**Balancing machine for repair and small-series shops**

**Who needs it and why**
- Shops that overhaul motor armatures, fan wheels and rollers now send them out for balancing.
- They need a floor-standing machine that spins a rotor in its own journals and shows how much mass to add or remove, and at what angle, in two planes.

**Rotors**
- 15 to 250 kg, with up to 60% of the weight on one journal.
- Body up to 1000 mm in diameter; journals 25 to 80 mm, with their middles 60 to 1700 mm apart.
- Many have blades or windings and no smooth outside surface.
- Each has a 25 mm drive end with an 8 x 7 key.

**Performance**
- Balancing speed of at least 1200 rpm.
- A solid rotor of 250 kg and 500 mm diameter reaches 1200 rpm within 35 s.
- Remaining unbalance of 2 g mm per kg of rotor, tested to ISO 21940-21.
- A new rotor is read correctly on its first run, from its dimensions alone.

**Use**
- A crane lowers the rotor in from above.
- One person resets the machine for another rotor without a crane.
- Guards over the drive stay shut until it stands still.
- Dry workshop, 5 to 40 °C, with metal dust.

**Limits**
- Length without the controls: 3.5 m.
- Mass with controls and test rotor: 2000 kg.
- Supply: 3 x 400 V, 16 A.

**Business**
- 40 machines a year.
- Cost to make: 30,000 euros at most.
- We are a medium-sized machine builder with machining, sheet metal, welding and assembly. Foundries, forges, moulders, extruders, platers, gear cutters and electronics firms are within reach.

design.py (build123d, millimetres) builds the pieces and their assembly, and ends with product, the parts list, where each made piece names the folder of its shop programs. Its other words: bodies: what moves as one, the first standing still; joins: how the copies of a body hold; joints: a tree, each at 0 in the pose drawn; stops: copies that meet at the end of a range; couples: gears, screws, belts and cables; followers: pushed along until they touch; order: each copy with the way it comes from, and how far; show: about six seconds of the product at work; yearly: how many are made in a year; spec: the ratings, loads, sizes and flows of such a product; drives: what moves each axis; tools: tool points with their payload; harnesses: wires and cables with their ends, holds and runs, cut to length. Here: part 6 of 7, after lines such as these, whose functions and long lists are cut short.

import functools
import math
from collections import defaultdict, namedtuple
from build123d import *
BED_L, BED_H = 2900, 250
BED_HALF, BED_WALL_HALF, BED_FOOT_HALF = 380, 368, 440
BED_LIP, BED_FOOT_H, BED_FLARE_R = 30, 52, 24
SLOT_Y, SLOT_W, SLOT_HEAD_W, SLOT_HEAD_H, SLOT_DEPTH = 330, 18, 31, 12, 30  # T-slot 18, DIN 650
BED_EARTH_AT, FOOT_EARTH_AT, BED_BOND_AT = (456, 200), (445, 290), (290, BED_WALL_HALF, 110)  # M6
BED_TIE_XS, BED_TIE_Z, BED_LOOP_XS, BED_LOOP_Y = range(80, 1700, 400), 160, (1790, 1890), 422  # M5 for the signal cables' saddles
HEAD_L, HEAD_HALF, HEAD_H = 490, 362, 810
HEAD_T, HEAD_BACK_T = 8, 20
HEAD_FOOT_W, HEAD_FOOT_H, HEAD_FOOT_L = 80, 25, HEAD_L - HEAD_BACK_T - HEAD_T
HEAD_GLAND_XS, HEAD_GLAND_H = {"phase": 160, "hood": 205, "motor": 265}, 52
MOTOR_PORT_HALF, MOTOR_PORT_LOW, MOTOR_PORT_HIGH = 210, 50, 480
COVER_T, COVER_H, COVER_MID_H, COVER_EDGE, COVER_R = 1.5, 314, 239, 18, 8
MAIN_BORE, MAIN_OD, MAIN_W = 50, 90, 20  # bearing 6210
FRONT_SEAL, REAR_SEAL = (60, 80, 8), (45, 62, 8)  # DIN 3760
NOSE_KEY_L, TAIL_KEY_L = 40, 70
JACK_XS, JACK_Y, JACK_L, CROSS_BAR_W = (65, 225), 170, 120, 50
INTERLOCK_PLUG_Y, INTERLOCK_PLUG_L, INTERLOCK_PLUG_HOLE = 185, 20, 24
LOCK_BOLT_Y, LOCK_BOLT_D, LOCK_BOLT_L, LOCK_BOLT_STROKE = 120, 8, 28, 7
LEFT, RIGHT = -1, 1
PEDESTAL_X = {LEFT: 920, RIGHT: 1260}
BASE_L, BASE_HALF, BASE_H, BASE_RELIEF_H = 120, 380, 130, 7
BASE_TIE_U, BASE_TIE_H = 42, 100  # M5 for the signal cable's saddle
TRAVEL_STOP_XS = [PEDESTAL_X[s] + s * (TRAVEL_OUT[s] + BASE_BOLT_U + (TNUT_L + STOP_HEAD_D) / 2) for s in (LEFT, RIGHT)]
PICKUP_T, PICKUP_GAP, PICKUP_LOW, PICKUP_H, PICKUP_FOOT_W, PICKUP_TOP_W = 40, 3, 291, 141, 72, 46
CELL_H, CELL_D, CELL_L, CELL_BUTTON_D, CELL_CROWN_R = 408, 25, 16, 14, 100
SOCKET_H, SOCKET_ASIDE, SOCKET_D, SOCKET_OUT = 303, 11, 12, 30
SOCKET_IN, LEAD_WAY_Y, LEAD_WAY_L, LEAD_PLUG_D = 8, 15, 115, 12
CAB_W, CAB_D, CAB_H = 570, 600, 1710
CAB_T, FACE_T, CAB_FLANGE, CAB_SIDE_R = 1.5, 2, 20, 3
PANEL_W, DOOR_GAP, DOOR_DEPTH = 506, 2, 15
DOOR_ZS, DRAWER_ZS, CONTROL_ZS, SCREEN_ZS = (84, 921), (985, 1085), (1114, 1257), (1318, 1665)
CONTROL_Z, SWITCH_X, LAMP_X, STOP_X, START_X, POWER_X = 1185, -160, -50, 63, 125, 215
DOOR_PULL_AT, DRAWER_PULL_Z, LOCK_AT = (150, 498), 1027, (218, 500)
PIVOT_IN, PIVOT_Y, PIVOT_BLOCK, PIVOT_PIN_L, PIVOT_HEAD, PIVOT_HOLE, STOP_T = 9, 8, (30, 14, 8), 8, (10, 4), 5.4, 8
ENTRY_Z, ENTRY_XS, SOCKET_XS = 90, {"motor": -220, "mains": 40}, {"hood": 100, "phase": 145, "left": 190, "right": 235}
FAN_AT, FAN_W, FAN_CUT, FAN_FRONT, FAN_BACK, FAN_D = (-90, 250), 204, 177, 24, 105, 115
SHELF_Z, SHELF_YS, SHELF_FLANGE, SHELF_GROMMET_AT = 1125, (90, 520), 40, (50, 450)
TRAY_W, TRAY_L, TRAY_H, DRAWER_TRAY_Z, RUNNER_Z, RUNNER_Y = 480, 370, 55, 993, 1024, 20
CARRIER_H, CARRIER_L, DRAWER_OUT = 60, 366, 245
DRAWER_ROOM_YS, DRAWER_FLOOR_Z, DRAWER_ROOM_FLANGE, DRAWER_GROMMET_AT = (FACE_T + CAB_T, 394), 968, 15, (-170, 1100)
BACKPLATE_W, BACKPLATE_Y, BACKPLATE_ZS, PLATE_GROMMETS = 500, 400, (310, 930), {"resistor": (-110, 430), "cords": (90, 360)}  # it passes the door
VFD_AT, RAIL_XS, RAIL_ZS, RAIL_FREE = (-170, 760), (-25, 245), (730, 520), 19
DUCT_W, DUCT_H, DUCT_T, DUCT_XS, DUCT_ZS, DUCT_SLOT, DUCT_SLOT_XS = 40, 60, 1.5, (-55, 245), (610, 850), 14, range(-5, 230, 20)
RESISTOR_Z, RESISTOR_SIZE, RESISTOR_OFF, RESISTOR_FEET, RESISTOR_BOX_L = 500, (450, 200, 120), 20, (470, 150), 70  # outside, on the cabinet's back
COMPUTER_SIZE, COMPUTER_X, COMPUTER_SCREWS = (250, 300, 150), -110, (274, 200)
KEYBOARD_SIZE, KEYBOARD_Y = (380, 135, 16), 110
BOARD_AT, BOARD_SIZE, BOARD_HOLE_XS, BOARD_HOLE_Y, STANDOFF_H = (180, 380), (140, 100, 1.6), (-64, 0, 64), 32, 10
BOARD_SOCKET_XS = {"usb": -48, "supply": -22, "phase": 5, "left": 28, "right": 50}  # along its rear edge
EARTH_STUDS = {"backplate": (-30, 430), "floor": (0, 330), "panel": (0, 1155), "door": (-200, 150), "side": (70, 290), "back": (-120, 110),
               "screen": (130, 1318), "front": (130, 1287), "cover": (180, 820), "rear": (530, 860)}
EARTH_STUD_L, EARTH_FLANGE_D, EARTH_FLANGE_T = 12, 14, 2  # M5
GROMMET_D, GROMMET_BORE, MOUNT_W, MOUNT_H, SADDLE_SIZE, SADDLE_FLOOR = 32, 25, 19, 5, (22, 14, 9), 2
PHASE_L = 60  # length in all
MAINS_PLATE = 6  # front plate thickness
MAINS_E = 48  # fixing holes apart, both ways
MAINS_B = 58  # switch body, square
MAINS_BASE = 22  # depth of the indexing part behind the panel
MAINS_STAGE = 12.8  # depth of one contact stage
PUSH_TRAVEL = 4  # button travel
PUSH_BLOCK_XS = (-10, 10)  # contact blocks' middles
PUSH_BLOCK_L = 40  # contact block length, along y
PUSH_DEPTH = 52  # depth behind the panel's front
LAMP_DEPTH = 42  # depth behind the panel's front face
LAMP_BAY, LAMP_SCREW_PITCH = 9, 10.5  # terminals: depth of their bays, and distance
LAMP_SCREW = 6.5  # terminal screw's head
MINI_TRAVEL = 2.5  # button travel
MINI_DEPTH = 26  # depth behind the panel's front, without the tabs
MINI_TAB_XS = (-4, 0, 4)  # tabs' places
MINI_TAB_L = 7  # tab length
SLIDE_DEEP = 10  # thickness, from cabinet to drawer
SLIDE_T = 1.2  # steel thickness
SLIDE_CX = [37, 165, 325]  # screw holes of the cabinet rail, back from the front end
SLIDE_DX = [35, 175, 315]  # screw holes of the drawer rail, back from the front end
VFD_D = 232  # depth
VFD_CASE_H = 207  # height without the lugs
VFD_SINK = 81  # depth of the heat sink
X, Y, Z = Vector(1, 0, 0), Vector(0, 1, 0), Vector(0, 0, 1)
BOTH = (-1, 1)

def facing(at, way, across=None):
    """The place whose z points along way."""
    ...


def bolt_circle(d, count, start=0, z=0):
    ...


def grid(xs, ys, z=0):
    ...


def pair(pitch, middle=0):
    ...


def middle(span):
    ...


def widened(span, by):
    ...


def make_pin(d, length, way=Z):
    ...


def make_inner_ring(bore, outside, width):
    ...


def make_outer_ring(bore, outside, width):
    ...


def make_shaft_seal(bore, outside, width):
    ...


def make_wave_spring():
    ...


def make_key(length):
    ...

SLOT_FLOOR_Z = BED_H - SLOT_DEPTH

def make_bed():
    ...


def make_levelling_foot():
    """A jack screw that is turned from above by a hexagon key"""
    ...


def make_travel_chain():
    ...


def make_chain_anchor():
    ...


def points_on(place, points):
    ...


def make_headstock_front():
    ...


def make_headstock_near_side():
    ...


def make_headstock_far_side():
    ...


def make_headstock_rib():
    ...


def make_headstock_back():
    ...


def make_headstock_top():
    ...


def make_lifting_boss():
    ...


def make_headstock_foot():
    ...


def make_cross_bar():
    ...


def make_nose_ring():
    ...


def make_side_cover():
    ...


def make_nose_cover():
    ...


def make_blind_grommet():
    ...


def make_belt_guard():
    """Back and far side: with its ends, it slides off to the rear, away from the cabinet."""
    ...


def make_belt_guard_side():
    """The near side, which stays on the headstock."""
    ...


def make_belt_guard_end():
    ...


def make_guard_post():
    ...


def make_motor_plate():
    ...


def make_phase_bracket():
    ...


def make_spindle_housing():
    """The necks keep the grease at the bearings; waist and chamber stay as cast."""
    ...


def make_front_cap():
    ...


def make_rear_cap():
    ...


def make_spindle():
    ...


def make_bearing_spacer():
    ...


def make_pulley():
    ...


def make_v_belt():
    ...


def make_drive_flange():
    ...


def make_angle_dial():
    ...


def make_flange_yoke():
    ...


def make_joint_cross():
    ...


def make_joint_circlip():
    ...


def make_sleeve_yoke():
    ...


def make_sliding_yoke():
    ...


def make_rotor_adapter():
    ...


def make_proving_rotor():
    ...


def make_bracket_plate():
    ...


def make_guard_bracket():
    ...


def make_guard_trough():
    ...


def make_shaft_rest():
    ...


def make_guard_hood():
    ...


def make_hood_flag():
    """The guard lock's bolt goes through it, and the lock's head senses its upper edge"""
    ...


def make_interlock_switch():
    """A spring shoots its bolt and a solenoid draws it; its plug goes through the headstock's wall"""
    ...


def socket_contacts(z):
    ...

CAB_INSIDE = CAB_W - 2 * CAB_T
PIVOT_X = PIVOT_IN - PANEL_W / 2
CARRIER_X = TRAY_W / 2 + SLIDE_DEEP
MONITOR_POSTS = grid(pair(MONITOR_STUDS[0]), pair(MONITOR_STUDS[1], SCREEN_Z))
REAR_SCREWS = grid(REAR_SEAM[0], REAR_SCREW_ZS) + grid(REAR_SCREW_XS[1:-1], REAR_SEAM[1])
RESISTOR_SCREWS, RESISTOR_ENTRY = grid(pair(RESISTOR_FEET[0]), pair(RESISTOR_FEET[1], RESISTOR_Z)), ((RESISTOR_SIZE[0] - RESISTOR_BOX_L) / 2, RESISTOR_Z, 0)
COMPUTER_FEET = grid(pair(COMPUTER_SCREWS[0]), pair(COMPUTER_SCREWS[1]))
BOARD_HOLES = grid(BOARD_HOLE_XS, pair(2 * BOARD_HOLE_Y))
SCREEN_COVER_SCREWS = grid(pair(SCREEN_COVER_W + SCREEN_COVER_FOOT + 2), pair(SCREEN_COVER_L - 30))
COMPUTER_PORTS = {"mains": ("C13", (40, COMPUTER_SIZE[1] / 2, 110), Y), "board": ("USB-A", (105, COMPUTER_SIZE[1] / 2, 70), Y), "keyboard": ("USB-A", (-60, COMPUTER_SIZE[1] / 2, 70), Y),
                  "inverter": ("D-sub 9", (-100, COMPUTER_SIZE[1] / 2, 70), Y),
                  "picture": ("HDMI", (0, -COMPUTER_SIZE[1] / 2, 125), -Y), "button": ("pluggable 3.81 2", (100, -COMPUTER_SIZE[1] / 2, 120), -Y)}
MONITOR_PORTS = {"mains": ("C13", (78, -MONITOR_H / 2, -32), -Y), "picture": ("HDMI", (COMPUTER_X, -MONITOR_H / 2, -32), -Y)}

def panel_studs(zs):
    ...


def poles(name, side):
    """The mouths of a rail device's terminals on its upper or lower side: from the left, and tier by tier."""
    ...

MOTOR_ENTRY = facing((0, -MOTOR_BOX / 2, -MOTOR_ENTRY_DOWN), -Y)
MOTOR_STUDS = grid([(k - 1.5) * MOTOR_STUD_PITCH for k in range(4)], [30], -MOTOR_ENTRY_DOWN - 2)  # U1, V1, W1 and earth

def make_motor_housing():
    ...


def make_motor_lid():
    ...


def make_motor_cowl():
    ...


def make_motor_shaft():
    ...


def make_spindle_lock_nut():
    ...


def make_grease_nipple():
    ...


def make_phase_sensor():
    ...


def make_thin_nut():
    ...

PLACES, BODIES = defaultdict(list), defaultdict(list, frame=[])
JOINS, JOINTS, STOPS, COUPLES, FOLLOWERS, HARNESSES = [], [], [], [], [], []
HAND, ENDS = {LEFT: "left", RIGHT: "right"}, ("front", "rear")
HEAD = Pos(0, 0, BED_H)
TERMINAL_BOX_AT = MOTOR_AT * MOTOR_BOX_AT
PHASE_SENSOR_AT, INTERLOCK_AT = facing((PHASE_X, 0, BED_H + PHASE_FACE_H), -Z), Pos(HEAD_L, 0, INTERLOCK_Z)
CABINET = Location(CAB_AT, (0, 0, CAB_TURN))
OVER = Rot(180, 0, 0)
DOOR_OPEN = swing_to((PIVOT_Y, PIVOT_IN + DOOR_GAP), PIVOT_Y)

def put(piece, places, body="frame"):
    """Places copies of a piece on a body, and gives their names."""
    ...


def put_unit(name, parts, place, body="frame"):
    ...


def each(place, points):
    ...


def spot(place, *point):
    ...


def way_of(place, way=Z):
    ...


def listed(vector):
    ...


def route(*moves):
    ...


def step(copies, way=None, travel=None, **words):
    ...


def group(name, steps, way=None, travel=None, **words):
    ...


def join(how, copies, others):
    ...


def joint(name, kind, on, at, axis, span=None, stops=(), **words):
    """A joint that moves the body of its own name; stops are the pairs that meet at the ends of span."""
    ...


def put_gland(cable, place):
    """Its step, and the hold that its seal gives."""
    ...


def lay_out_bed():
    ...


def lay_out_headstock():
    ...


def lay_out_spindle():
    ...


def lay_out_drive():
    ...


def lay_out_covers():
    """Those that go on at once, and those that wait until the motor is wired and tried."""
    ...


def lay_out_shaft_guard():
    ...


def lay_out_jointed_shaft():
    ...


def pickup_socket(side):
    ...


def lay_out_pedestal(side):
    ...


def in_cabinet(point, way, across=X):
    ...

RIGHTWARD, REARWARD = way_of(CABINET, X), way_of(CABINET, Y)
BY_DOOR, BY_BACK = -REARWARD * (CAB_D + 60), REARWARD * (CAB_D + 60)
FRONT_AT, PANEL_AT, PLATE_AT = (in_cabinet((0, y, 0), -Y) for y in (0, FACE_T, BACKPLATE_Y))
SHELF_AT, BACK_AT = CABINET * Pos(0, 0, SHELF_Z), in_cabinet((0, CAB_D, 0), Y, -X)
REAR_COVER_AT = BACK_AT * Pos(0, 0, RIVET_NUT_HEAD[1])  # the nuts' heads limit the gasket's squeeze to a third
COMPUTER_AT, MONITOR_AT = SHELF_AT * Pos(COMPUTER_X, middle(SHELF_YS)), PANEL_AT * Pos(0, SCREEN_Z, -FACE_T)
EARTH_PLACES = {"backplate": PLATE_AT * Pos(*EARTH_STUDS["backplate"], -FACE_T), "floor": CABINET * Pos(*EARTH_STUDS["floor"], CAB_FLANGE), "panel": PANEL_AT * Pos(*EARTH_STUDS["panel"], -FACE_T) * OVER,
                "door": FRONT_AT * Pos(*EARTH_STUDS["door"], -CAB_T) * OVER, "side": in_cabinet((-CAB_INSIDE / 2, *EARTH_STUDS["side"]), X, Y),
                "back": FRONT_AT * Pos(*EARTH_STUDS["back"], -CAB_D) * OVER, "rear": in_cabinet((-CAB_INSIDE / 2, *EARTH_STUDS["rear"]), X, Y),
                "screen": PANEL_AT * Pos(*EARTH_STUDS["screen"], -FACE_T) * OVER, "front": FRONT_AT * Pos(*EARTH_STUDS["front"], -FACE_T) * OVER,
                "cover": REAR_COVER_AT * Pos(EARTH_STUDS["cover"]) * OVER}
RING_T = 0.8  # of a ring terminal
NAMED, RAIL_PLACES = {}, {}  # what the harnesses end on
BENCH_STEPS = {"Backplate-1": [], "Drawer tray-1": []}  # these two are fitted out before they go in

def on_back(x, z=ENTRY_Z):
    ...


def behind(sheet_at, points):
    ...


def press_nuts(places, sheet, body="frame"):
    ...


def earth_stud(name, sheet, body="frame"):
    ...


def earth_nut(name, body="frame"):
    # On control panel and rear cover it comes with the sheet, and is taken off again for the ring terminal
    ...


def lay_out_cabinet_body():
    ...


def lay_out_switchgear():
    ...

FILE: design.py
def lay_out_panels():
    control = lambda x: PANEL_AT * Pos(x, CONTROL_Z)
    plate, switch = put_unit("Main switch", ("plate", "body"), control(SWITCH_X))
    knob = put("Main switch knob", control(SWITCH_X) * Rot(0, 0, 180), "main switch")
    joint("main switch", "hinge", "frame", control(SWITCH_X).position, REARWARD, (0, 60), holds_by=knob + [switch])
    power = put("Computer button body", control(POWER_X)) + put("Computer button cap", control(POWER_X), "computer button")
    joint("computer button", "slide", "frame", control(POWER_X).position, REARWARD, (0, MINI_TRAVEL))
    sheet = put("Control panel", PANEL_AT)
    panel = [step(sheet), earth_stud("panel", sheet), step(earth_nut("panel"), REARWARD, 15), step([switch], REARWARD, 40), step([plate], -REARWARD, 30),
             step(put("Button screw M4x12", each(control(SWITCH_X), grid(pair(MAINS_E), pair(MAINS_E), MAINS_PLATE - 2.5))), -REARWARD, 20), step(knob, -REARWARD, 30),
             step(put_unit("Lamp", ("body", "lens"), control(LAMP_X)), -REARWARD, 60), step(put("Lamp nut", control(LAMP_X)), REARWARD, 60),
             step(power, -REARWARD, 50), step(put("Computer button nut", control(POWER_X)), REARWARD, 50)]
    label = put("Stop label", control(STOP_X))
    join("glue", label, sheet)
    panel.append(step(label, -REARWARD, 40))
    for name, x in (("Stop button", STOP_X), ("Start button", START_X)):
        button = put(f"{name} barrel", control(x)) + put(f"{name} cap", control(x), name.lower())
        joint(name.lower(), "slide", "frame", control(x).position, REARWARD, (0, PUSH_TRAVEL))
        panel += [step(button, -REARWARD, 50), step(put(f"{name} nut", control(x)), REARWARD, 40), step(put(f"{name} contacts", control(x)), REARWARD, 40)]
    posts_at = behind(PANEL_AT, MONITOR_POSTS)
    screen, posts = put("Screen panel", PANEL_AT), put("Weld stud", posts_at)
    join("weld", posts, screen)
    nuts_on = lambda places, *way_out: step(put("Flange nut M4", [place * Pos(0, 0, FACE_T) for place in places]), path=route(REARWARD * 60, *way_out))
    monitor = [step(screen), step(posts, REARWARD, 20), earth_stud("screen", screen), step(put_unit("Monitor", ("case", "screen"), MONITOR_AT), REARWARD, 30), nuts_on(posts_at)]
    return [*group("control panel", panel, path=route(REARWARD * 35, Z * 40, BY_BACK)), *group("screen panel", monitor, path=route(REARWARD * 30, -Z * 50, BY_BACK)),
            nuts_on(behind(FRONT_AT, panel_studs(CONTROL_ZS)), Z * 40, BY_BACK), nuts_on(behind(FRONT_AT, panel_studs(SCREEN_ZS)), -Z * 50, BY_BACK)]


def lay_out_shelf():
    board_at = SHELF_AT * Pos(BOARD_AT)
    board = [step(put("Measuring board", board_at * Pos(0, 0, STANDOFF_H))), step(put("Button screw M3x6", each(board_at * Pos(0, 0, STANDOFF_H + BOARD_SIZE[2]), BOARD_HOLES)), Z, 15),
             step(put("Standoff", each(board_at, BOARD_HOLES)), -Z, 15)]
    return [*group("measuring board", board, path=route(Z * 15, BY_BACK)),
            *(step(put("Button screw M3x6", behind(board_at, BOARD_HOLES[k::2])), path=route(-Z * (SHELF_FLANGE + 10), way)) for k, way in enumerate((BY_DOOR, BY_BACK))),
            step(put("Computer", COMPUTER_AT), path=route(Z * 10, BY_BACK)), step(put("Button screw M4x8", each(COMPUTER_AT * Pos(0, 0, 2), COMPUTER_FEET)), path=route(Z * 170, BY_BACK))]


def lay_out_drawer():
    runners_at = [in_cabinet((s * CARRIER_X, RUNNER_Y, RUNNER_Z), -s * X, -Y) for s in BOTH]
    fixed, moving = put("Runner cabinet rail", runners_at), put("Runner drawer rail", runners_at, "drawer")
    face, tray = put("Drawer front", in_cabinet((0, 0, middle(DRAWER_ZS)), Y), "drawer"), put("Drawer tray", CABINET * Pos(0, CAB_T, DRAWER_TRAY_Z), "drawer")
    pull, keyboard = put("Flush pull", FRONT_AT * Pos(0, DRAWER_PULL_Z), "drawer"), put("Keyboard", CABINET * Pos(0, KEYBOARD_Y, DRAWER_TRAY_Z + FACE_T), "drawer")
    join("weld", tray, face)
    join("snap", pull, face)
    join("rests", keyboard, tray)
    steps, drawer = [], BENCH_STEPS["Drawer tray-1"]
    drawer += [step(tray), step(face, -REARWARD, 30), step(pull, -REARWARD, 30)]
    for place, outer, inner in zip(runners_at, fixed, moving):
        inward = way_of(place)
        steps += [step([outer], inward, 20), step(put("Button screw M4x6", each(place, grid([-y for y in SLIDE_CX[::2]], [0], SLIDE_T))), inward, 20)]
        drawer += [press_nuts(each(place, grid([-y for y in SLIDE_DX[::2]], [0], SLIDE_DEEP + FACE_T)), tray, "drawer"), step([inner], -inward, 20),
                   step(put("Button screw M4x6", [place * Pos(-y, 0, SLIDE_DEEP - SLIDE_T) * OVER for y in SLIDE_DX[::2]], "drawer"), -inward, 20)]
    joint("drawer", "slide", "frame", runners_at[0].position, -REARWARD, (0, DRAWER_OUT))
    drawer.append(step(keyboard, Z, 70))
    return steps + group("drawer", drawer, -REARWARD, 400)


def lay_out_door():
    door, pull = put("Cabinet door", in_cabinet((0, 0, middle(DOOR_ZS)), Y), "door"), put("Flush pull", FRONT_AT * Pos(DOOR_PULL_AT) * Rot(0, 0, 90), "door")
    lock_at = FRONT_AT * Pos(LOCK_AT)
    lock = put_unit("Lock", ("barrel", "nut"), lock_at, "door") + put("Lock plug", lock_at, "door lock")
    join("snap", pull, door)
    joint("door", "hinge", "frame", spot(CABINET, PIVOT_X, PIVOT_Y, DOOR_ZS[0]), -Z, (0, DOOR_OPEN), [door + ["Door stop-1"], door + ["Cabinet front-1"]], after={"door lock": 90})
    joint("door lock", "hinge", "door", lock_at.position, -REARWARD, (0, 90), holds_by=[lock[2], lock[0]])
    leaf = [step(door), earth_stud("door", door, "door"), step(pull, -REARWARD, 30), step(lock[:1], -REARWARD, 30), step(lock[1:2], REARWARD, 30)]
    steps = [step(put("Door washer", CABINET * Pos(PIVOT_X, PIVOT_Y, DOOR_ZS[0] - DOOR_GAP)), Z, 10), *group("door", leaf, -REARWARD, 60)]
    under_plate = lambda at: route(spot(CABINET, -20, 100, 260) - at, REARWARD * 360, Z * 460, BY_BACK)  # a hand's way from the back
    for s, z in zip(BOTH, widened(DOOR_ZS, DOOR_GAP + PIVOT_BLOCK[2])):
        place, clear = in_cabinet((PIVOT_X, PIVOT_Y, z), s * Z), (Z * s * 22, REARWARD * 40)
        steps.append(step(put("Pivot screw", place), path=route(*clear) + under_plate(sum(clear, place.position))))
    for pieces, place, clear in ((lock[2:], lock_at, REARWARD * 60), (earth_nut("door", "door"), EARTH_PLACES["door"], REARWARD * 30), (earth_nut("side"), EARTH_PLACES["side"], RIGHTWARD * 30)):
        steps.append(step(pieces, path=route(clear) + under_plate(place.position + clear)))
    return steps


def close_cabinet():
    lid, board_at = put("Duct lid", PLATE_AT), SHELF_AT * Pos(BOARD_AT)
    gasket, cover = put("Rear gasket", BACK_AT), put("Rear cover", REAR_COVER_AT)
    join("snap", lid, ["Wiring duct-1"])
    join("glue", gasket, ["Cabinet back-1"])
    return [step(earth_nut("backplate"), -REARWARD, 15), step(earth_nut("floor"), path=route(Z * 120, BY_DOOR)), step(lid, path=route(-REARWARD * 150, -RIGHTWARD * STOP_T, BY_DOOR)),
            step(put("Screening cover", board_at), path=route(Z * 170, -RIGHTWARD * 40, BY_BACK)),
            step(put("Button screw M4x6", each(board_at * Pos(0, 0, CAB_T), SCREEN_COVER_SCREWS)), path=route(Z * 170, -RIGHTWARD * 40, BY_BACK)), *lay_out_door(),
            step(earth_nut("screen") + earth_nut("front"), path=route(BY_BACK)), step(earth_nut("rear"), path=route(RIGHTWARD * 40, BY_BACK)), step(gasket, REARWARD, 20),
            *group("rear cover", [step(cover), earth_stud("cover", cover), step(earth_nut("cover"), -REARWARD, 15)], REARWARD, 20),
            step(put("Button screw M4x12", each(REAR_COVER_AT * Pos(0, 0, CAB_T), REAR_SCREWS)), REARWARD, 15)]


# Wiring

CABLE_D = {"5x2.5 cable": 10.6, "4x2.5 screened cable": 10.1, "3x0.75 cable": 5.7, "3x0.34 screened cable": 5.2, "2x0.25 screened cable": 4.7, "5x0.25 cable": 5.2, "USB cable": 4, "HDMI cable": 5}
MAINS_CABLE, MOTOR_CABLE, CORD, SENSOR_CABLE, PAIR_CABLE, LOCK_CABLE, USB_CABLE, HDMI_CABLE = CABLE_D
PHASE_COLOURS, EARTH = ("brown", "black", "grey"), "green-yellow"
MAINS_AMPS, MOTOR_AMPS, BRAKE_AMPS = 12, 11, 6.3
CONDUIT_D = 14
SIGNALS = {"hood": [("+24V", 1, "brown"), ("GND", 3, "blue"), ("SHUT1", 2, "white"), ("SHUT2", 4, "black"), ("UNLOCK", 5, "grey")], "phase": [("SENSOR_24V", 1, "brown"), ("GND", 3, "blue"), ("PHASE", 4, "black")],
           **{hand: [(hand.upper(), 4, "white"), (f"{hand.upper()}_REF", 2, "brown"), ("GND", 5, "screen")] for hand in HAND.values()}}  # net, pin of the M12, colour
SIGNAL_CABLES = {"hood": LOCK_CABLE, "phase": SENSOR_CABLE, **dict.fromkeys(HAND.values(), PAIR_CABLE)}
RISER_ZS, LOW_TIE_Z = range(400, 900, 140), 360  # ties on the backplate's rear, and the lowest on its front


def on_plate(x, z, out=0):
    return spot(PLATE_AT, x, z, out)


def resistor_leads(xs, up):
    """Where they leave its terminal box, behind the grommet."""
    return points_on(BACK_AT * Pos(RESISTOR_ENTRY), grid(xs, [up], RESISTOR_OFF / 2))


def in_row(hold, places):
    """Holds in a straight line, with the lengths between them."""
    return [hold(places[0]), *(item for a, b in zip(places, places[1:]) for item in (abs(b - a) + 1, hold(b)))]


class Harness(dict):
    """Each end and hold gives its name, for the runs; steps puts what holds it."""

    def __init__(self, name, after, d):
        super().__init__(name=name, after=after, ends={}, holds={}, runs=[], wires=[], cables=[])
        self.d, self.steps = CABLE_D.get(d, d), []
        HARNESSES.append(self)

    def end(self, name, on, by, at, out, **words):
        self["ends"][name] = {"on": on, "by": by, "at": listed(at), "out": listed(out), **words}
        return name

    def pins(self, name, on, by, points, out, numbers=range(1, 10), **words):
        return self.end(name, on, by, sum(points, Vector()) / len(points), out, pins={str(k): listed(p) for k, p in zip(numbers, points)}, **words)

    def terminals(self, name, device, side, numbers=None):
        """Numbers count from the left; a relay's terminals go by their marks, with a dash for one that is free."""
        mouths = points_on(RAIL_PLACES[device], poles(device, side))
        used = dict(zip(numbers.split(), mouths)) if isinstance(numbers, str) else {k: mouths[k - 1] for k in numbers or range(1, len(mouths) + 1)}
        used.pop("-", None)
        return self.pins(name, f"{device}-1", "ferrule", list(used.values()), side * Z, used)

    def inverter(self, name, xs, out=VFD_SINK + 22):
        return self.pins(name, "Inverter housing-1", "ferrule", [on_plate(VFD_AT[0] + x, VFD_AT[1] - VFD_CASE_H / 2, out) for x in xs], -Z)

    def port(self, unit, name):
        on, place, (kind, at, out) = ("Computer-1", COMPUTER_AT, COMPUTER_PORTS[name]) if unit == "Computer" else ("Monitor case-1", MONITOR_AT, MONITOR_PORTS[name])
        return self.end(unit.lower(), on, kind, spot(place, at), way_of(place, out), row=listed(RIGHTWARD))

    def board(self, socket):
        self["ends"]["board"] = {"board": "Measuring board-1", "ref": f"J{list(BOARD_SOCKET_XS).index(socket) + 1}", "keyed": "coding pins"}
        return "board"

    def plug(self, name, socket, place, body="frame"):
        plug = put("Signal plug", place, body)
        PLUG_STEPS.append(step(plug, way_of(place), 20))
        return self.end(name, socket, "M12 5", spot(place, 0, 0, SOCKET_OUT), way_of(place), drawn=plug[0], after=plug[0], keyed="colour rings")

    def cups(self, insert, place, signals):
        """The solder side of a socket M12."""
        numbers = [pin for _, pin, _ in signals]
        return self.pins("socket", insert, "solder", points_on(place, [socket_contacts(-SOCKET_IN)[k - 1] for k in numbers]), -way_of(place), numbers)

    def ring(self, name, out):
        place = EARTH_PLACES[name]
        return self.end(name, NAMED[name], "ring M5", spot(place, 0, 0, EARTH_FLANGE_T), out, row=listed(way_of(place)))

    def hold(self, at, along, **words):
        name = f"h{len(self['holds']) + 1}"
        self["holds"][name] = {"at": listed(at), "along": listed(along), **words}
        return name

    def tie(self, on, at, up, along, way_out=(), d=None, body="frame"):
        mount = put("Tie mount", facing(at, up, along), body)
        join("glue", mount, [on])
        BENCH_STEPS.get(on, self.steps).append(step(mount, path=route(up * 12, *way_out)))
        return self.hold(up * (MOUNT_H + (d or self.d) / 2) + at, along, tie=mount[0])

    def plate_tie(self, x, z, rear=False, d=None):
        return self.tie("Backplate-1", on_plate(x, z, -FACE_T * rear), REARWARD * BOTH[rear], Z, [REARWARD * BOTH[rear] * VFD_D], d)

    def shelf_tie(self, x, y, along=REARWARD, d=None):
        return self.tie("Cabinet shelf-1", spot(SHELF_AT, x, y), Z, along, [BY_BACK], d)

    def edge_tie(self, x, d=None):
        return self.tie("Cabinet shelf-1", spot(SHELF_AT, x, SHELF_YS[1], 11 - SHELF_FLANGE), REARWARD, Z, [BY_BACK], d)

    def side_tie(self, y, z, along):
        return self.tie("Cabinet side-1", spot(CABINET, -CAB_INSIDE / 2, y, z), RIGHTWARD, along, [RIGHTWARD * 50, BY_DOOR if z < DOOR_ZS[1] else BY_BACK])

    def saddle(self, at, along, d, body="frame", up=Y):
        place = facing(at, up, along)
        saddle = put("Tie saddle", place, body)
        self.steps += [step(saddle, up, 20), step(put("Button screw M5x8", place * Pos(0, 0, SADDLE_FLOOR), body), up, 20)]
        return self.hold(spot(place, 0, 0, SADDLE_SIZE[2] + d / 2), along, tie=saddle[0])

    def gland(self, cable, place=None):
        gland, hold = put_gland(cable, place or HEAD * facing((HEAD_GLAND_XS[cable], HEAD_HALF, HEAD_GLAND_H), Y))
        self.steps.append(gland)
        return self.hold(**hold)

    def run(self, *via, **words):
        self["runs"].append({"via": [listed(item) if isinstance(item, (Vector, tuple)) else item for item in via], **words})

    def wire(self, net, size, amps, *pins):
        self["wires"] += [[net, a, b, size, amps] for a, b in zip(pins, pins[1:])]

    def cable(self, kind, start, end, cores=(), **words):
        cores = {"cores": [[net, str(a), str(b), *rest] for net, a, b, *rest in cores]} if cores else {}
        self["cables"].append({"kind": kind, "d": CABLE_D[kind], "from": start, "to": end, **cores, **words})


def wire_switchgear(after):
    h, (low, high), level, dressed = Harness("Switchgear", after, 14), DUCT_ZS, DUCT_H / 2, {"dressed": True}
    forks = {}
    for name, device, side, numbers in (("X1", "Mains terminals", 1, range(2, 9)), ("X2", "Supply terminals", 1, range(1, 7)), ("X3", "Control terminals", 1, None),
                                        ("F1in", "Main breaker", 1, None), ("F1out", "Main breaker", -1, None), ("F2in", "Control breaker", 1, None), ("F2out", "Control breaker", -1, None),
                                        ("K1in", "Contactor", 1, (1, 2, 3, 5, 6)), ("K1out", "Contactor", -1, (1, 2, 3, 5, 6)), ("G1in", "Power supply", -1, (1, 2, 3)), ("G1out", "Power supply", 1, None),
                                        ("K2in", "Safety relay", 1, "A1 S12 S22 S34 13 23 37 47"), ("K2out", "Safety relay", -1, "A2 - - - 14 24 38 48"),
                                        ("K3in", "Standstill monitor", 1, "A1 13 21"), ("K3out", "Standstill monitor", -1, "U V W A2 14 22")):
        x, z, _ = Plane(PLATE_AT).to_local_coords(Vector(h["ends"][h.terminals(name, device, side, numbers)]["at"]))
        at = (min(DUCT_ZS, key=lambda duct: abs(duct - z)), min(DUCT_SLOT_XS if side > 0 else DUCT_SLOT_XS[:-2], key=lambda slot: abs(slot - x)))  # below, the two relays share a slot
        forks[at] = forks.get(at) or h.hold(on_plate(at[1], at[0], level), RIGHTWARD)
        h.run(forks[at], on_plate(at[1], at[0] - side * (DUCT_W / 2 + 6), level), name, **dressed)
    corner, lower, upper = h.hold(on_plate(DUCT_XS[0], low, level), RIGHTWARD), *([forks[at] for at in sorted(forks) if at[0] == z] for z in DUCT_ZS)
    in_duct = {"in": "Wiring duct-1", **dressed}
    h.run(corner, *lower, **in_duct)
    h.run(corner, on_plate(DUCT_XS[0], high, level), *upper, **in_duct)
    below = h.hold(on_plate(DUCT_XS[0] - DUCT_W, low, level), RIGHTWARD)
    h.run(corner, below, on_plate(VFD_AT[0] + 42, low, level), on_plate(VFD_AT[0] + 42, low, VFD_SINK + 22), h.inverter("T1", (24, 36, 48, 60)), **dressed)
    h.run(below, on_plate(VFD_AT[0] + 60, low, VFD_D - 20), h.inverter("T1run", (51, 57, 63, 69), VFD_D - 20), **dressed)
    h.run(below, *(on_plate(VFD_AT[0] + x, low - 20, VFD_SINK + 50) for x in (60, -48)), h.inverter("T1motor", (-60, -48, -36), VFD_SINK + 34), **dressed)
    first, last, board_x = min(x for z, x in forks if z == high), max(x for z, x in forks if z == high), BOARD_AT[0] + BOARD_SOCKET_XS["supply"]
    over_plate = lambda x: [on_plate(x, BACKPLATE_ZS[1], level), spot(CABINET, x, SHELF_GROMMET_AT[1], DRAWER_FLOOR_Z + 14)]
    h.run(upper[-1], 340, *over_plate(last), h.edge_tie(board_x, 4), 130, h.board("supply"), cover="twisted")
    lane, edge = SHELF_GROMMET_AT[0], SHELF_YS[0] + 20
    on_shelf = lambda x, y=edge: spot(SHELF_AT, x, y, MOUNT_H + h.d / 2)
    at_panel = lambda x, up, depth: spot(PANEL_AT, x, CONTROL_Z + up, -depth)
    buttons, switch = h.hold(on_shelf(lane), REARWARD), h.hold(on_shelf(LAMP_X), RIGHTWARD)
    riser = h.hold(spot(SHELF_AT, *SHELF_GROMMET_AT, -70), Z)
    h.run(upper[0], *over_plate(first), riser, cover="spiral", **dressed)
    h.run(riser, 290, *in_row(lambda z: h.plate_tie(-80, z, True, 5), RISER_ZS[:1:-1]), 335, h.pins("R1", "Brake resistor-1", "lead", resistor_leads(pair(5), 5), -REARWARD))
    h.run(riser, spot(SHELF_AT, *SHELF_GROMMET_AT, 45), on_shelf(lane, 370), h.shelf_tie(lane, 330), h.shelf_tie(lane, 160), buttons, cover="spiral", **dressed)
    h.run(buttons, h.shelf_tie(0, edge, RIGHTWARD, 12), switch, cover="spiral", **dressed)
    for name, xs in (("Stop", [STOP_X + x for x in PUSH_BLOCK_XS]), ("Start", [START_X + PUSH_BLOCK_XS[0]])):
        screws = [at_panel(x, up, PUSH_DEPTH) for x in xs for up in pair(PUSH_BLOCK_L - 12)]
        h.run(buttons, at_panel(sum(xs) / len(xs), 0, edge), h.pins(name, f"{name} button contacts-1", "ferrule", screws, REARWARD), **dressed)
    h.run(buttons, at_panel(lane, EARTH_STUDS["panel"][1] - CONTROL_Z, 5), h.ring("panel", RIGHTWARD), **dressed)
    h.run(switch, at_panel(LAMP_X, 0, edge), h.pins("Lamp", "Lamp body-1", "ferrule", [at_panel(x, -LAMP_SCREW / 2 - 1.5, LAMP_DEPTH - LAMP_BAY + 1) for x in pair(LAMP_SCREW_PITCH, LAMP_X)], REARWARD), **dressed)
    for name, s in (("Q1in", -1), ("Q1out", 1)):
        clamps = [at_panel(SWITCH_X + s * MAINS_B / 2, up * MAINS_B / 4, FACE_T + MAINS_BASE + stage * MAINS_STAGE) for up, stage in ((1, 0.5), (-1, 0.5), (-1, 1.5))]
        h.run(switch, *[on_shelf(SWITCH_X + s * 70)] * (s < 0), at_panel(SWITCH_X + s * 70, 0, MAINS_BASE + MAINS_STAGE), h.pins(name, "Main switch body-1", "ferrule", clamps, s * RIGHTWARD), **dressed)
    for k in (1, 2, 3):
        for net, *pins in ((f"L{k}", f"X1.{k + 5}", f"Q1in.{k}"), (f"1L{k}", f"Q1out.{k}", f"F1in.{k}"), (f"2L{k}", f"F1out.{k}", f"K1in.{k}"), (f"3L{k}", f"K1out.{k}", f"T1.{k}")):
            h.wire(net, "2.5 mm2 black", MAINS_AMPS, *pins)
    for k, phase in enumerate("UVW", 1):
        h.wire(phase, "2.5 mm2 black", 0.01, f"T1motor.{k}", f"K3out.{phase}")
    for pins in (("X1.2", "panel.1"), ("X1.3", "T1.4"), ("X1.4", "X2.3")):
        h.wire("PE", f"2.5 mm2 {EARTH}", 0, *pins)
    h.wire("1L1", "2.5 mm2 black", 1, "F1in.1", "F2in.1")
    h.wire("L", "1.5 mm2 brown", 1, "F2out.1", "X2.1")
    h.wire("N", "1.5 mm2 blue", 1, "X1.5", "X2.2")
    for k, (net, colour) in enumerate((("L", "brown"), ("N", "blue"), ("PE", EARTH)), 1):
        h.wire(net, f"0.75 mm2 {colour}", 0.3, f"X2.{k + 3}", f"G1in.{k}")
    for net, *pins in (("+24V", "G1out.1", "X3.1"), ("+24V", "G1out.2", "board.1"), ("+24V", "X3.2", "Lamp.1"), ("GND", "G1out.3", "X3.4"), ("GND", "G1out.4", "board.2"), ("GND", "X3.5", "Lamp.2"),
                       ("GND", "X3.6", "K3out.A2", "K2out.A2", "K1out.6"), ("+24V", "X3.3", "K3in.13"), ("+24V", "G1out.1", "K3in.A1", "K1in.5"), ("READY", "K1out.5", "K2in.A1"), ("UNLOCK", "K3out.14", "X3.9"),
                       ("SHUT1", "X3.7", "Stop.1"), ("SHUT2", "X3.8", "Stop.3"), ("SAFE1", "Start.1", "Stop.2", "K2in.S12"), ("SAFE2", "Stop.4", "K2in.S22"), ("START", "Start.2", "K2in.S34"),
                       ("RUN_COMMON", "T1run.1", "K2in.13", "K3in.21", "K2in.23"), ("RUN", "K2out.14", "T1run.2"), ("TURNING", "K2in.37", "K3out.22", "K2out.24", "K2in.47"),
                       ("STO1", "K2out.38", "T1run.3"), ("STO2", "K2out.48", "T1run.4")):
        h.wire(net, "0.75 mm2 " + ("white" if net == "GND" else "violet"), 0.4, *pins)
    for net, *pins in (("+24V", "K1in.5", "R1.1"), ("COOL", "R1.2", "K1in.6")):
        h.wire(net, "0.75 mm2 silicone violet", 0.4, *pins)
    return h.steps


def wire_supplies(after):
    """Cords of fan, monitor and computer, the brake resistor's leads and the cabinet's earth."""
    steps, (hole_x, hole_z) = [], PLATE_GROMMETS["cords"]
    for k, (unit, amps) in enumerate((("Fan", 0.1), ("Computer", 0.5), ("Monitor", 0.2))):
        h = Harness(f"{unit} cord", after, CORD)
        start, x = h.terminals("X2", "Supply terminals", -1, range(3 * k + 1, 3 * k + 4)), hole_x + 20 * (k - 1.5)
        way = [start, 66, h.plate_tie(x, hole_z + 70)]
        if unit == "Fan":
            way += [350, h.pins("fan", "Filter fan-1", "spring", [spot(CABINET, FAN_AT[0] + FAN_D / 2 + 4, CAB_D - 70, FAN_AT[1] + up) for up in (24, 30, 36)], RIGHTWARD)]
        else:
            way += [250 + 25 * k, on_plate(hole_x + 8 * (k - 1.5), hole_z), *in_row(lambda z: h.plate_tie(x, z, True), RISER_ZS[1:])]
            lane = MONITOR_PORTS["mains"][1][0]
            way += [315, h.edge_tie(lane), 160, *in_row(lambda y: h.shelf_tie(lane, y), (410, 270)), 325] if unit == "Monitor" else [360, h.edge_tie(COMPUTER_X + COMPUTER_PORTS["mains"][1][0]), 165]
            way.append(h.port(unit, "mains"))
        h.run(*way)
        h.cable(CORD, start, way[-1], [(net, 3 * k + n, n, colour, amps) for n, (net, colour) in enumerate((("L", "brown"), ("N", "blue"), ("PE", EARTH)), 1)])
        steps += h.steps
    h, (hole_x, hole_z) = Harness("Brake resistor", after, 7), PLATE_GROMMETS["resistor"]
    leads = h.pins("R1", "Brake resistor-1", "lead", resistor_leads((-5, 0, 5), -4), -REARWARD)
    h.run(h.inverter("T1", (-12, 0, 12)), 205, h.plate_tie(hole_x, hole_z + 70), 330, on_plate(hole_x, hole_z), leads)
    for k, (net, colour, amps) in enumerate((("DC+", "white", BRAKE_AMPS), ("BRAKE", "white", BRAKE_AMPS), ("PE", EARTH, 0)), 1):
        h.wire(net, f"2.5 mm2 silicone {colour}", amps, f"T1.{k}", f"R1.{k}")
    for k, stud in enumerate(("backplate", "floor"), 1):
        bond = Harness(f"{stud.capitalize()} earth", after, 4)
        way = [75, bond.ring(stud, Z)] if stud == "backplate" else [140, bond.plate_tie(12, LOW_TIE_Z), 390, bond.ring(stud, REARWARD)]
        bond.run(bond.terminals("X1", "Mains terminals", -1, [k]), *way)
        bond.wire("PE", f"2.5 mm2 {EARTH}", 0, f"X1.{k}", f"{stud}.1")
    return steps

def wire_computer(after):
    h = Harness("Picture", after, HDMI_CABLE)
    h.run(h.port("Computer", "picture"), 120, h.port("Monitor", "picture"))
    h.cable(HDMI_CABLE, "computer", "monitor", amps=0.05)
    h = Harness("Board link", after, USB_CABLE)
    h.run(h.port("Computer", "board"), 190, h.board("usb"))
    h.cable(USB_CABLE, "computer", "board", amps=0.01)
    button = Harness("Computer button", after, 3)
    tabs = button.pins("button", "Computer button body-1", "solder", [spot(PANEL_AT, POWER_X + x, CONTROL_Z, -MINI_DEPTH - MINI_TAB_L) for x in MINI_TAB_XS[:2]], REARWARD)
    button.run(tabs, 140, *in_row(lambda x: button.shelf_tie(x, SHELF_YS[0] + 40, RIGHTWARD), (POWER_X - 50, POWER_X - 130)), 175, button.port("Computer", "button"), cover="twisted")
    for k, net in enumerate(("POWER_ON", "POWER_RETURN"), 1):
        button.wire(net, "0.25 mm2 orange", 0.01, f"button.{k}", f"computer.{k}")
    h, wall, (lane, hole_z) = Harness("Keyboard", "@drawer", USB_CABLE), CAB_T + TRAY_L - FACE_T, DRAWER_GROMMET_AT
    under_shelf = lambda y, along: h.tie("Cabinet shelf-1", spot(SHELF_AT, lane + 40 * (along == RIGHTWARD), y, -FACE_T), -Z, along, [-Z * SHELF_FLANGE, BY_DOOR])
    h.run(h.end("keyboard", "Keyboard-1", "lead", spot(CABINET, 100, KEYBOARD_Y + KEYBOARD_SIZE[1] / 2, DRAWER_TRAY_Z + 10), REARWARD), 114,
          h.tie("Drawer tray-1", spot(CABINET, 100, wall - 80, DRAWER_TRAY_Z + FACE_T), Z, REARWARD, [Z * TRAY_H], body="drawer"), 97,
          h.tie("Drawer tray-1", spot(CABINET, 100, wall, DRAWER_TRAY_Z + TRAY_H - 12), -REARWARD, Z, [Z * 30], body="drawer"), 315,
          under_shelf(wall - DRAWER_OUT / 2, RIGHTWARD), 115, under_shelf(330, REARWARD), 245, spot(CABINET, lane, DRAWER_ROOM_YS[1], hole_z), spot(SHELF_AT, lane, SHELF_YS[1] - 25, -SHELF_FLANGE - 30),
          h.edge_tie(lane), 130, h.port("Computer", "keyboard"))
    h.cable(USB_CABLE, "keyboard", "computer", amps=0.1)
    speed = Harness("Speed link", after, PAIR_CABLE)
    speed.run(speed.port("Computer", "inverter"), 125, speed.edge_tie(COMPUTER_X + COMPUTER_PORTS["inverter"][1][0]), 205, *in_row(lambda y: speed.side_tie(y, 945, REARWARD), (470, 330, 190)), 135,
              *in_row(lambda z: speed.side_tie(130, z, Z), (845, 750, 655)), 145, speed.inverter("T1", (-30, -24), VFD_D - 20))
    speed.cable(PAIR_CABLE, "computer", "T1", [("RS485_B", 1, 1, "brown", 0.05), ("RS485_A", 2, 2, "white", 0.05)])
    return button.steps + h.steps + speed.steps


def wire_sockets(after):
    """From the sockets in the cabinet's back to the control terminals and the measuring board."""
    steps = []
    for cable, signals in SIGNALS.items():
        kind = SIGNAL_CABLES[cable]
        h = Harness(f"{cable.capitalize()} input", after, kind)
        start = h.cups(NAMED[f"{cable} insert"], on_back(SOCKET_XS[cable]), signals)
        if cable == "hood":
            numbers = (3, 6, 7, 8, 9)
            way = [385, *in_row(lambda z: h.plate_tie(145, z), (LOW_TIE_Z, 420)), 76, h.terminals("X3", "Control terminals", -1, numbers)]
        else:
            numbers, x = (1, 2, 3), BOARD_AT[0] + BOARD_SOCKET_XS[cable]
            way = [420, *in_row(lambda z: h.plate_tie(x, z, True), RISER_ZS), 315, h.edge_tie(x), 120, h.board(cable)]
        h.run(start, *way)
        h.cable(kind, start, way[-1], [(net, pin, k, colour, 0.4 if cable == "hood" else 0.01) for k, (net, pin, colour) in zip(numbers, signals)])
        steps += h.steps
    return steps


def along_floor(x, lane, d):
    """Points behind the bed, and round to a place in the cabinet's back."""
    y = BED_FOOT_HALF + lane
    return [(-250, y, d / 2), (-600, y, d / 2), spot(CABINET, x + 130, CAB_D + 380 + lane, d / 2), spot(CABINET, x, CAB_D + 260, d / 2)]


def wire_headstock():
    """Phase sensor, interlock, and the bed's earth."""
    steps, wall = [], HEAD_HALF - HEAD_T
    earth = [Vector(*BED_EARTH_AT, BED_H), Vector(*FOOT_EARTH_AT, BED_H + HEAD_FOOT_H)]
    screws = put("Button screw M6x10", [Pos(at + Z * RING_T) for at in earth])
    for cable, sensor, plug, at, out, lane in (("phase", "Phase sensor-1", "M12 4", spot(PHASE_SENSOR_AT, 0, 0, -PHASE_L), Z, 60),
                                               ("hood", "Interlock switch-1", "M12 5", spot(INTERLOCK_AT, -INTERLOCK_PLUG_L, INTERLOCK_PLUG_Y), -X, 110)):
        h, x = Harness(f"{cable.capitalize()} cable", screws[0], SIGNAL_CABLES[cable]), HEAD_GLAND_XS[cable]
        on_wall = lambda x, z, along: h.tie("Headstock far side-1", Vector(x, wall, z), -Y, along, [(HEAD_L / 2 - x, 0, BED_H + COVER_MID_H - z), Y * 100])
        if cable == "phase":
            way = [270, *in_row(lambda z: h.tie("Headstock back-1", Vector(0, MOTOR_PORT_HALF - 40, z), -X, Z), (920, 780)), 380, on_wall(45, 500, Z), 270]
        else:
            way = [260, on_wall(300, 740, X), 145, on_wall(x, 650, Z), 405]
        h.run(h.end("sensor", sensor, plug, at, out, fitted_in_place=True), *way, h.gland(cable), 1700 + 4 * lane, (x - 130, BED_FOOT_HALF + lane, h.d / 2),
              *along_floor(SOCKET_XS[cable], lane, h.d), h.plug("cabinet", NAMED[cable], on_back(SOCKET_XS[cable])))
        h.cable(SIGNAL_CABLES[cable], "sensor", "cabinet", [(net, pin, pin, colour, 0.4 if cable == "hood" else 0.01) for net, pin, colour in SIGNALS[cable]])
        steps += h.steps
    bond = Harness("Bed earth", screws[0], 5)
    bond.run(bond.end("bed", screws[0], "ring M6", earth[0], -X, row=listed(Z)), 100, bond.end("headstock", screws[1], "ring M6", earth[1], -Y, row=listed(Z)))
    bond.wire("PE", f"6 mm2 {EARTH}", 0, "bed.1", "headstock.1")
    return [*steps, step(screws, path=route(Z * 180, -X * 120, Y * 250))]


def wire_motor():
    h, x = Harness("Motor cable", "@cabinet", MOTOR_CABLE), ENTRY_XS["motor"]
    h.run(h.pins("motor", "Motor housing-1", "ring M5", points_on(TERMINAL_BOX_AT, MOTOR_STUDS), X, row=listed(Y)), 95, h.gland("motor", TERMINAL_BOX_AT * MOTOR_ENTRY), 345, h.gland("motor"), 2685,
          (HEAD_GLAND_XS["motor"] - 160, BED_FOOT_HALF + 180, h.d / 2), *along_floor(x, 180, h.d), h.hold(**NAMED["motor"]), 400, h.plate_tie(x, LOW_TIE_Z), 320, h.inverter("T1", (-60, -48, -36, -24)))
    h.cable(MOTOR_CABLE, "motor", "T1", [(net, k, k, colour, MOTOR_AMPS * (k < 4)) for k, (net, colour) in enumerate(zip(("U", "V", "W", "PE"), (*PHASE_COLOURS, EARTH)), 1)])
    return h.steps


def wire_pickups():
    """Both cables lie together along the bed; from its middle, each trails in a conduit that has the slack for its pedestal's travel."""
    h = Harness("Pickup cables", "@cabinet", PAIR_CABLE)
    saddles = in_row(lambda x: h.saddle((x, BED_WALL_HALF, BED_TIE_Z), X, 2 * h.d), BED_TIE_XS)
    *floor, last = along_floor(middle((SOCKET_XS["left"], SOCKET_XS["right"])), -30, 2 * h.d)
    fork = h.hold(last, REARWARD)
    h.run(*saddles[::-1], 1155, *floor, fork, cover="ties")
    for k, (side, hand) in enumerate(HAND.items(), 1):
        body, socket, place = f"{hand} pedestal", f"Signal socket-{k}", pickup_socket(side)
        x, root = PEDESTAL_X[side] + side * BASE_TIE_U, BED_LOOP_XS[k - 1]
        moving, fixed = h.saddle((x, BASE_HALF, BED_H + BASE_TIE_H), Z, CONDUIT_D, body), h.saddle((root, BED_LOOP_Y, BED_FOOT_H), Y, CONDUIT_D, up=Z)
        h.run(h.plug(hand, socket, place, body), 245, moving)
        h.run(moving, 1650, (x + 150, BED_FOOT_HALF + 180 + 80 * side, CONDUIT_D / 2), (root - 80, BED_FOOT_HALF + 250 + 90 * side, CONDUIT_D / 2), fixed, cover="conduit 10")
        h.run(fixed, root - BED_TIE_XS[-1] + 65, saddles[-1])
        h.run(fork, 260, h.plug(f"{hand} input", NAMED[hand], on_back(SOCKET_XS[hand])))
        h.cable(PAIR_CABLE, hand, f"{hand} input", [(net, pin, pin, colour, 0.01) for net, pin, colour in SIGNALS[hand]])
        leads = Harness(f"{hand.capitalize()} cell", f"Preload plug-{k}", 2)
        foot = spot(place, 0, 0, LEAD_WAY_Y - PICKUP_FOOT_W)
        cell = leads.end("cell", f"Force cell-{k}", "lead", foot + Z * (CELL_H - SOCKET_H - math.sqrt(CELL_D**2 / 4 - SOCKET_ASIDE**2)), -Z, pitch=1, row=listed(Y))
        a, b, c = bolt_circle(7, 3, 90)  # folded twice in the bore, so that the socket can be soldered outside
        fold = [spot(place, *lane[:2], -deep) for lane, deep in ((a, 46), (a, 20), (b, 20), (b, 46), (c, 46), (c, 24))]
        leads.run(cell, foot, *fold, leads.cups(f"Socket insert-{k}", place, SIGNALS[hand][:2]), cover="twisted", dressed=True)
        for n, (net, pin, colour) in enumerate(SIGNALS[hand][:2], 1):
            leads.wire(net, f"AWG28 PTFE {colour}", 0.01, f"cell.{n}", f"socket.{pin}")
    return h.steps


def wire_mains():
    """The supply cable, which goes on to the works' own socket, and the earths of door, screen panel and rear cover."""
    h, x = Harness("Mains cable", "@cabinet", MAINS_CABLE), ENTRY_XS["mains"]
    h["ends"]["works"] = {"by": "open", "at": listed(spot(CABINET, x, CAB_D + 330, h.d / 2)), "out": listed(-REARWARD)}
    h.run("works", 340, h.hold(**NAMED["mains"]), 400, h.plate_tie(x, LOW_TIE_Z), 135, h.terminals("X1", "Mains terminals", -1, range(4, 9)))
    h.cable(MAINS_CABLE, "works", "X1", [("PE", 1, 4, EARTH, 0), ("N", 2, 5, "blue", 1), *((f"L{k}", k + 2, k + 5, colour, MAINS_AMPS) for k, colour in enumerate(PHASE_COLOURS, 1))])
    for panel, out, length, stud, way in (("door", Z, 250, "side", -Z), ("screen", RIGHTWARD, 80, "front", RIGHTWARD), ("cover", -Z, 300, "rear", -Z)):
        bond = Harness(f"{panel.capitalize()} earth", "Lock plug-1", 4)
        bond.run(bond.ring(panel, out), length, bond.ring(stud, way))
        bond.wire("PE", f"2.5 mm2 flex {EARTH}", 0, f"{panel}.1", f"{stud}.1")


def wire_machine_earth():
    """From the stud on the cabinet's back to the bed."""
    screw, lane = put("Button screw M6x10", facing(Y * RING_T + BED_BOND_AT, Y)), 145
    h = Harness("Machine earth", screw[0], 5)
    h.run(h.end("bed", screw[0], "ring M6", BED_BOND_AT, -X, row=listed(Y)), 2430, (BED_BOND_AT[0] - 170, BED_FOOT_HALF + lane, h.d / 2),
          *along_floor(EARTH_STUDS["back"][0], lane, h.d), h.ring("back", -Z))
    h.wire("PE", f"10 mm2 flex {EARTH}", 0, "bed.1", "back.1")
    return [step(earth_nut("back"), REARWARD, 15), step(screw, Y, 20)]


PLUG_STEPS = []
ORDER = lay_out_bed() + lay_out_headstock() + lay_out_spindle() + lay_out_drive()
COVER_STEPS, LATE_COVER_STEPS = lay_out_covers()
TROUGH_STEPS, HOOD_STEPS = lay_out_shaft_guard()
SHAFT_STEPS, ROTOR_STEPS = lay_out_jointed_shaft()
(LEFT_STEPS, LEFT_ARCH_STEPS), (RIGHT_STEPS, RIGHT_ARCH_STEPS) = lay_out_pedestal(LEFT), lay_out_pedestal(RIGHT)
CABINET_STEPS, DRAWER_STEPS, SHELF_STEPS, CLOSING_STEPS = lay_out_cabinet_body() + lay_out_switchgear() + lay_out_panels(), lay_out_drawer(), lay_out_shelf(), close_cabinet()
for wire in (wire_switchgear, wire_supplies, wire_computer, wire_sockets):
    CABINET_STEPS += wire(SHELF_STEPS[-1]["put"][0])
wire_mains()
ORDER += [*TROUGH_STEPS, *wire_motor(), *wire_headstock(), *COVER_STEPS, *SHAFT_STEPS, *HOOD_STEPS, *LEFT_STEPS, *RIGHT_STEPS, step(put("Cap screw M8x12", Pos(TRAVEL_STOP_XS[1], -SLOT_Y, SLOT_FLOOR_Z)), Z, 60),
          *ROTOR_STEPS, *LEFT_ARCH_STEPS, *RIGHT_ARCH_STEPS, *wire_pickups(), *group("cabinet", [*CABINET_STEPS, *SHELF_STEPS, *DRAWER_STEPS], -RIGHTWARD, 300),
          *PLUG_STEPS, *wire_machine_earth(), *CLOSING_STEPS, *LATE_COVER_STEPS]


def copies(piece, shape):
    return [place * shape for place in PLACES[piece]]


if __name__ == "__main__":
    assembly = Compound(children=[
        *copies("Bed", make_bed()),  # Bed
        *copies("Levelling foot", make_levelling_foot()),  # Levelling foot
        *copies("Travel chain", make_travel_chain()),  # Travel chain
        *copies("Chain anchor", make_chain_anchor()),  # Chain anchor
        *copies("Headstock front", make_headstock_front()),  # Headstock front
        *copies("Headstock near side", make_headstock_near_side()),  # Headstock near side
        *copies("Headstock far side", make_headstock_far_side()),  # Headstock far side
        *copies("Headstock rib", make_headstock_rib()),  # Headstock rib
        *copies("Headstock back", make_headstock_back()),  # Headstock back
        *copies("Headstock top", make_headstock_top()),  # Headstock top
        *copies("Lifting boss", make_lifting_boss()),  # Lifting boss
        *copies("Headstock foot", make_headstock_foot()),  # Headstock foot
        *copies("Nose ring", make_nose_ring()),  # Nose ring
        *copies("Motor plate", make_motor_plate()),  # Motor plate
        *copies("Cross bar", make_cross_bar()),  # Cross bar
        *copies("Side cover", make_side_cover()),  # Side cover
        *copies("Nose cover", make_nose_cover()),  # Nose cover
        *copies("Belt guard", make_belt_guard()),  # Belt guard
        *copies("Belt guard end", make_belt_guard_end()),  # Belt guard end
        *copies("Belt guard side", make_belt_guard_side()),  # Belt guard side
        *copies("Guard post", make_guard_post()),  # Guard post
        *copies("Blind grommet", make_blind_grommet()),  # Blind grommet
        *copies("Spindle housing", make_spindle_housing()),  # Spindle housing
        *copies("Grease nipple", make_grease_nipple()),  # Grease nipple
        *copies("Spindle", make_spindle()),  # Spindle
        *copies("Bearing spacer", make_bearing_spacer()),  # Bearing spacer
        *copies("Front cap", make_front_cap()),  # Front cap
        *copies("Rear cap", make_rear_cap()),  # Rear cap
        *copies("Spindle bearing inner ring", make_inner_ring(MAIN_BORE, MAIN_OD, MAIN_W)),  # Spindle bearing inner ring
        *copies("Spindle bearing outer ring", make_outer_ring(MAIN_BORE, MAIN_OD, MAIN_W)),  # Spindle bearing outer ring
        *copies("Bearing spring", make_wave_spring()),  # Bearing spring
        *copies("Front seal", make_shaft_seal(*FRONT_SEAL)),  # Front seal
        *copies("Rear seal", make_shaft_seal(*REAR_SEAL)),  # Rear seal
        *copies("Spindle lock nut", make_spindle_lock_nut()),  # Spindle lock nut
        *copies("Nose key", make_key(NOSE_KEY_L)),  # Nose key
        *copies("Tail key", make_key(TAIL_KEY_L)),  # Tail key
        *copies("Drive flange", make_drive_flange()),  # Drive flange
        *copies("Angle dial", make_angle_dial()),  # Angle dial
        *copies("Pulley", make_pulley()),  # Pulley
        *copies("V-belt", make_v_belt()),  # V-belt
        *copies("Motor housing", make_motor_housing()),  # Motor housing
        *copies("Motor cowl", make_motor_cowl()),  # Motor cowl
        *copies("Motor lid", make_motor_lid()),  # Motor lid
        *copies("Motor shaft", make_motor_shaft()),  # Motor shaft
        *copies("Jack stud", make_pin(16, JACK_L, -Z)),  # Jack stud
        *copies("Phase bracket", make_phase_bracket()),  # Phase bracket
        *copies("Phase sensor", make_phase_sensor()),  # Phase sensor
        *copies("Thin nut M12", make_thin_nut()),  # Thin nut M12
        *copies("Flange yoke", make_flange_yoke()),  # Flange yoke
        *copies("Joint cross", make_joint_cross()),  # Joint cross
        *copies("Joint circlip", make_joint_circlip()),  # Joint circlip
        *copies("Sleeve yoke", make_sleeve_yoke()),  # Sleeve yoke
        *copies("Sliding yoke", make_sliding_yoke()),  # Sliding yoke
        *copies("Rotor adapter", make_rotor_adapter()),  # Rotor adapter
        *copies("Proving rotor", make_proving_rotor()),  # Proving rotor
        *copies("Bracket plate", make_bracket_plate()),  # Bracket plate
        *copies("Guard bracket", make_guard_bracket()),  # Guard bracket
        *copies("Guard trough", make_guard_trough()),  # Guard trough
        *copies("Shaft rest", make_shaft_rest()),  # Shaft rest
        *copies("Guard hood", make_guard_hood()),  # Guard hood
        *copies("Hood flag", make_hood_flag()),  # Hood flag
        *copies("Interlock switch", make_interlock_switch()),  # Interlock switch
        *copies("Interlock bolt", make_pin(LOCK_BOLT_D, LOCK_BOLT_L, -X)),  # Interlock bolt
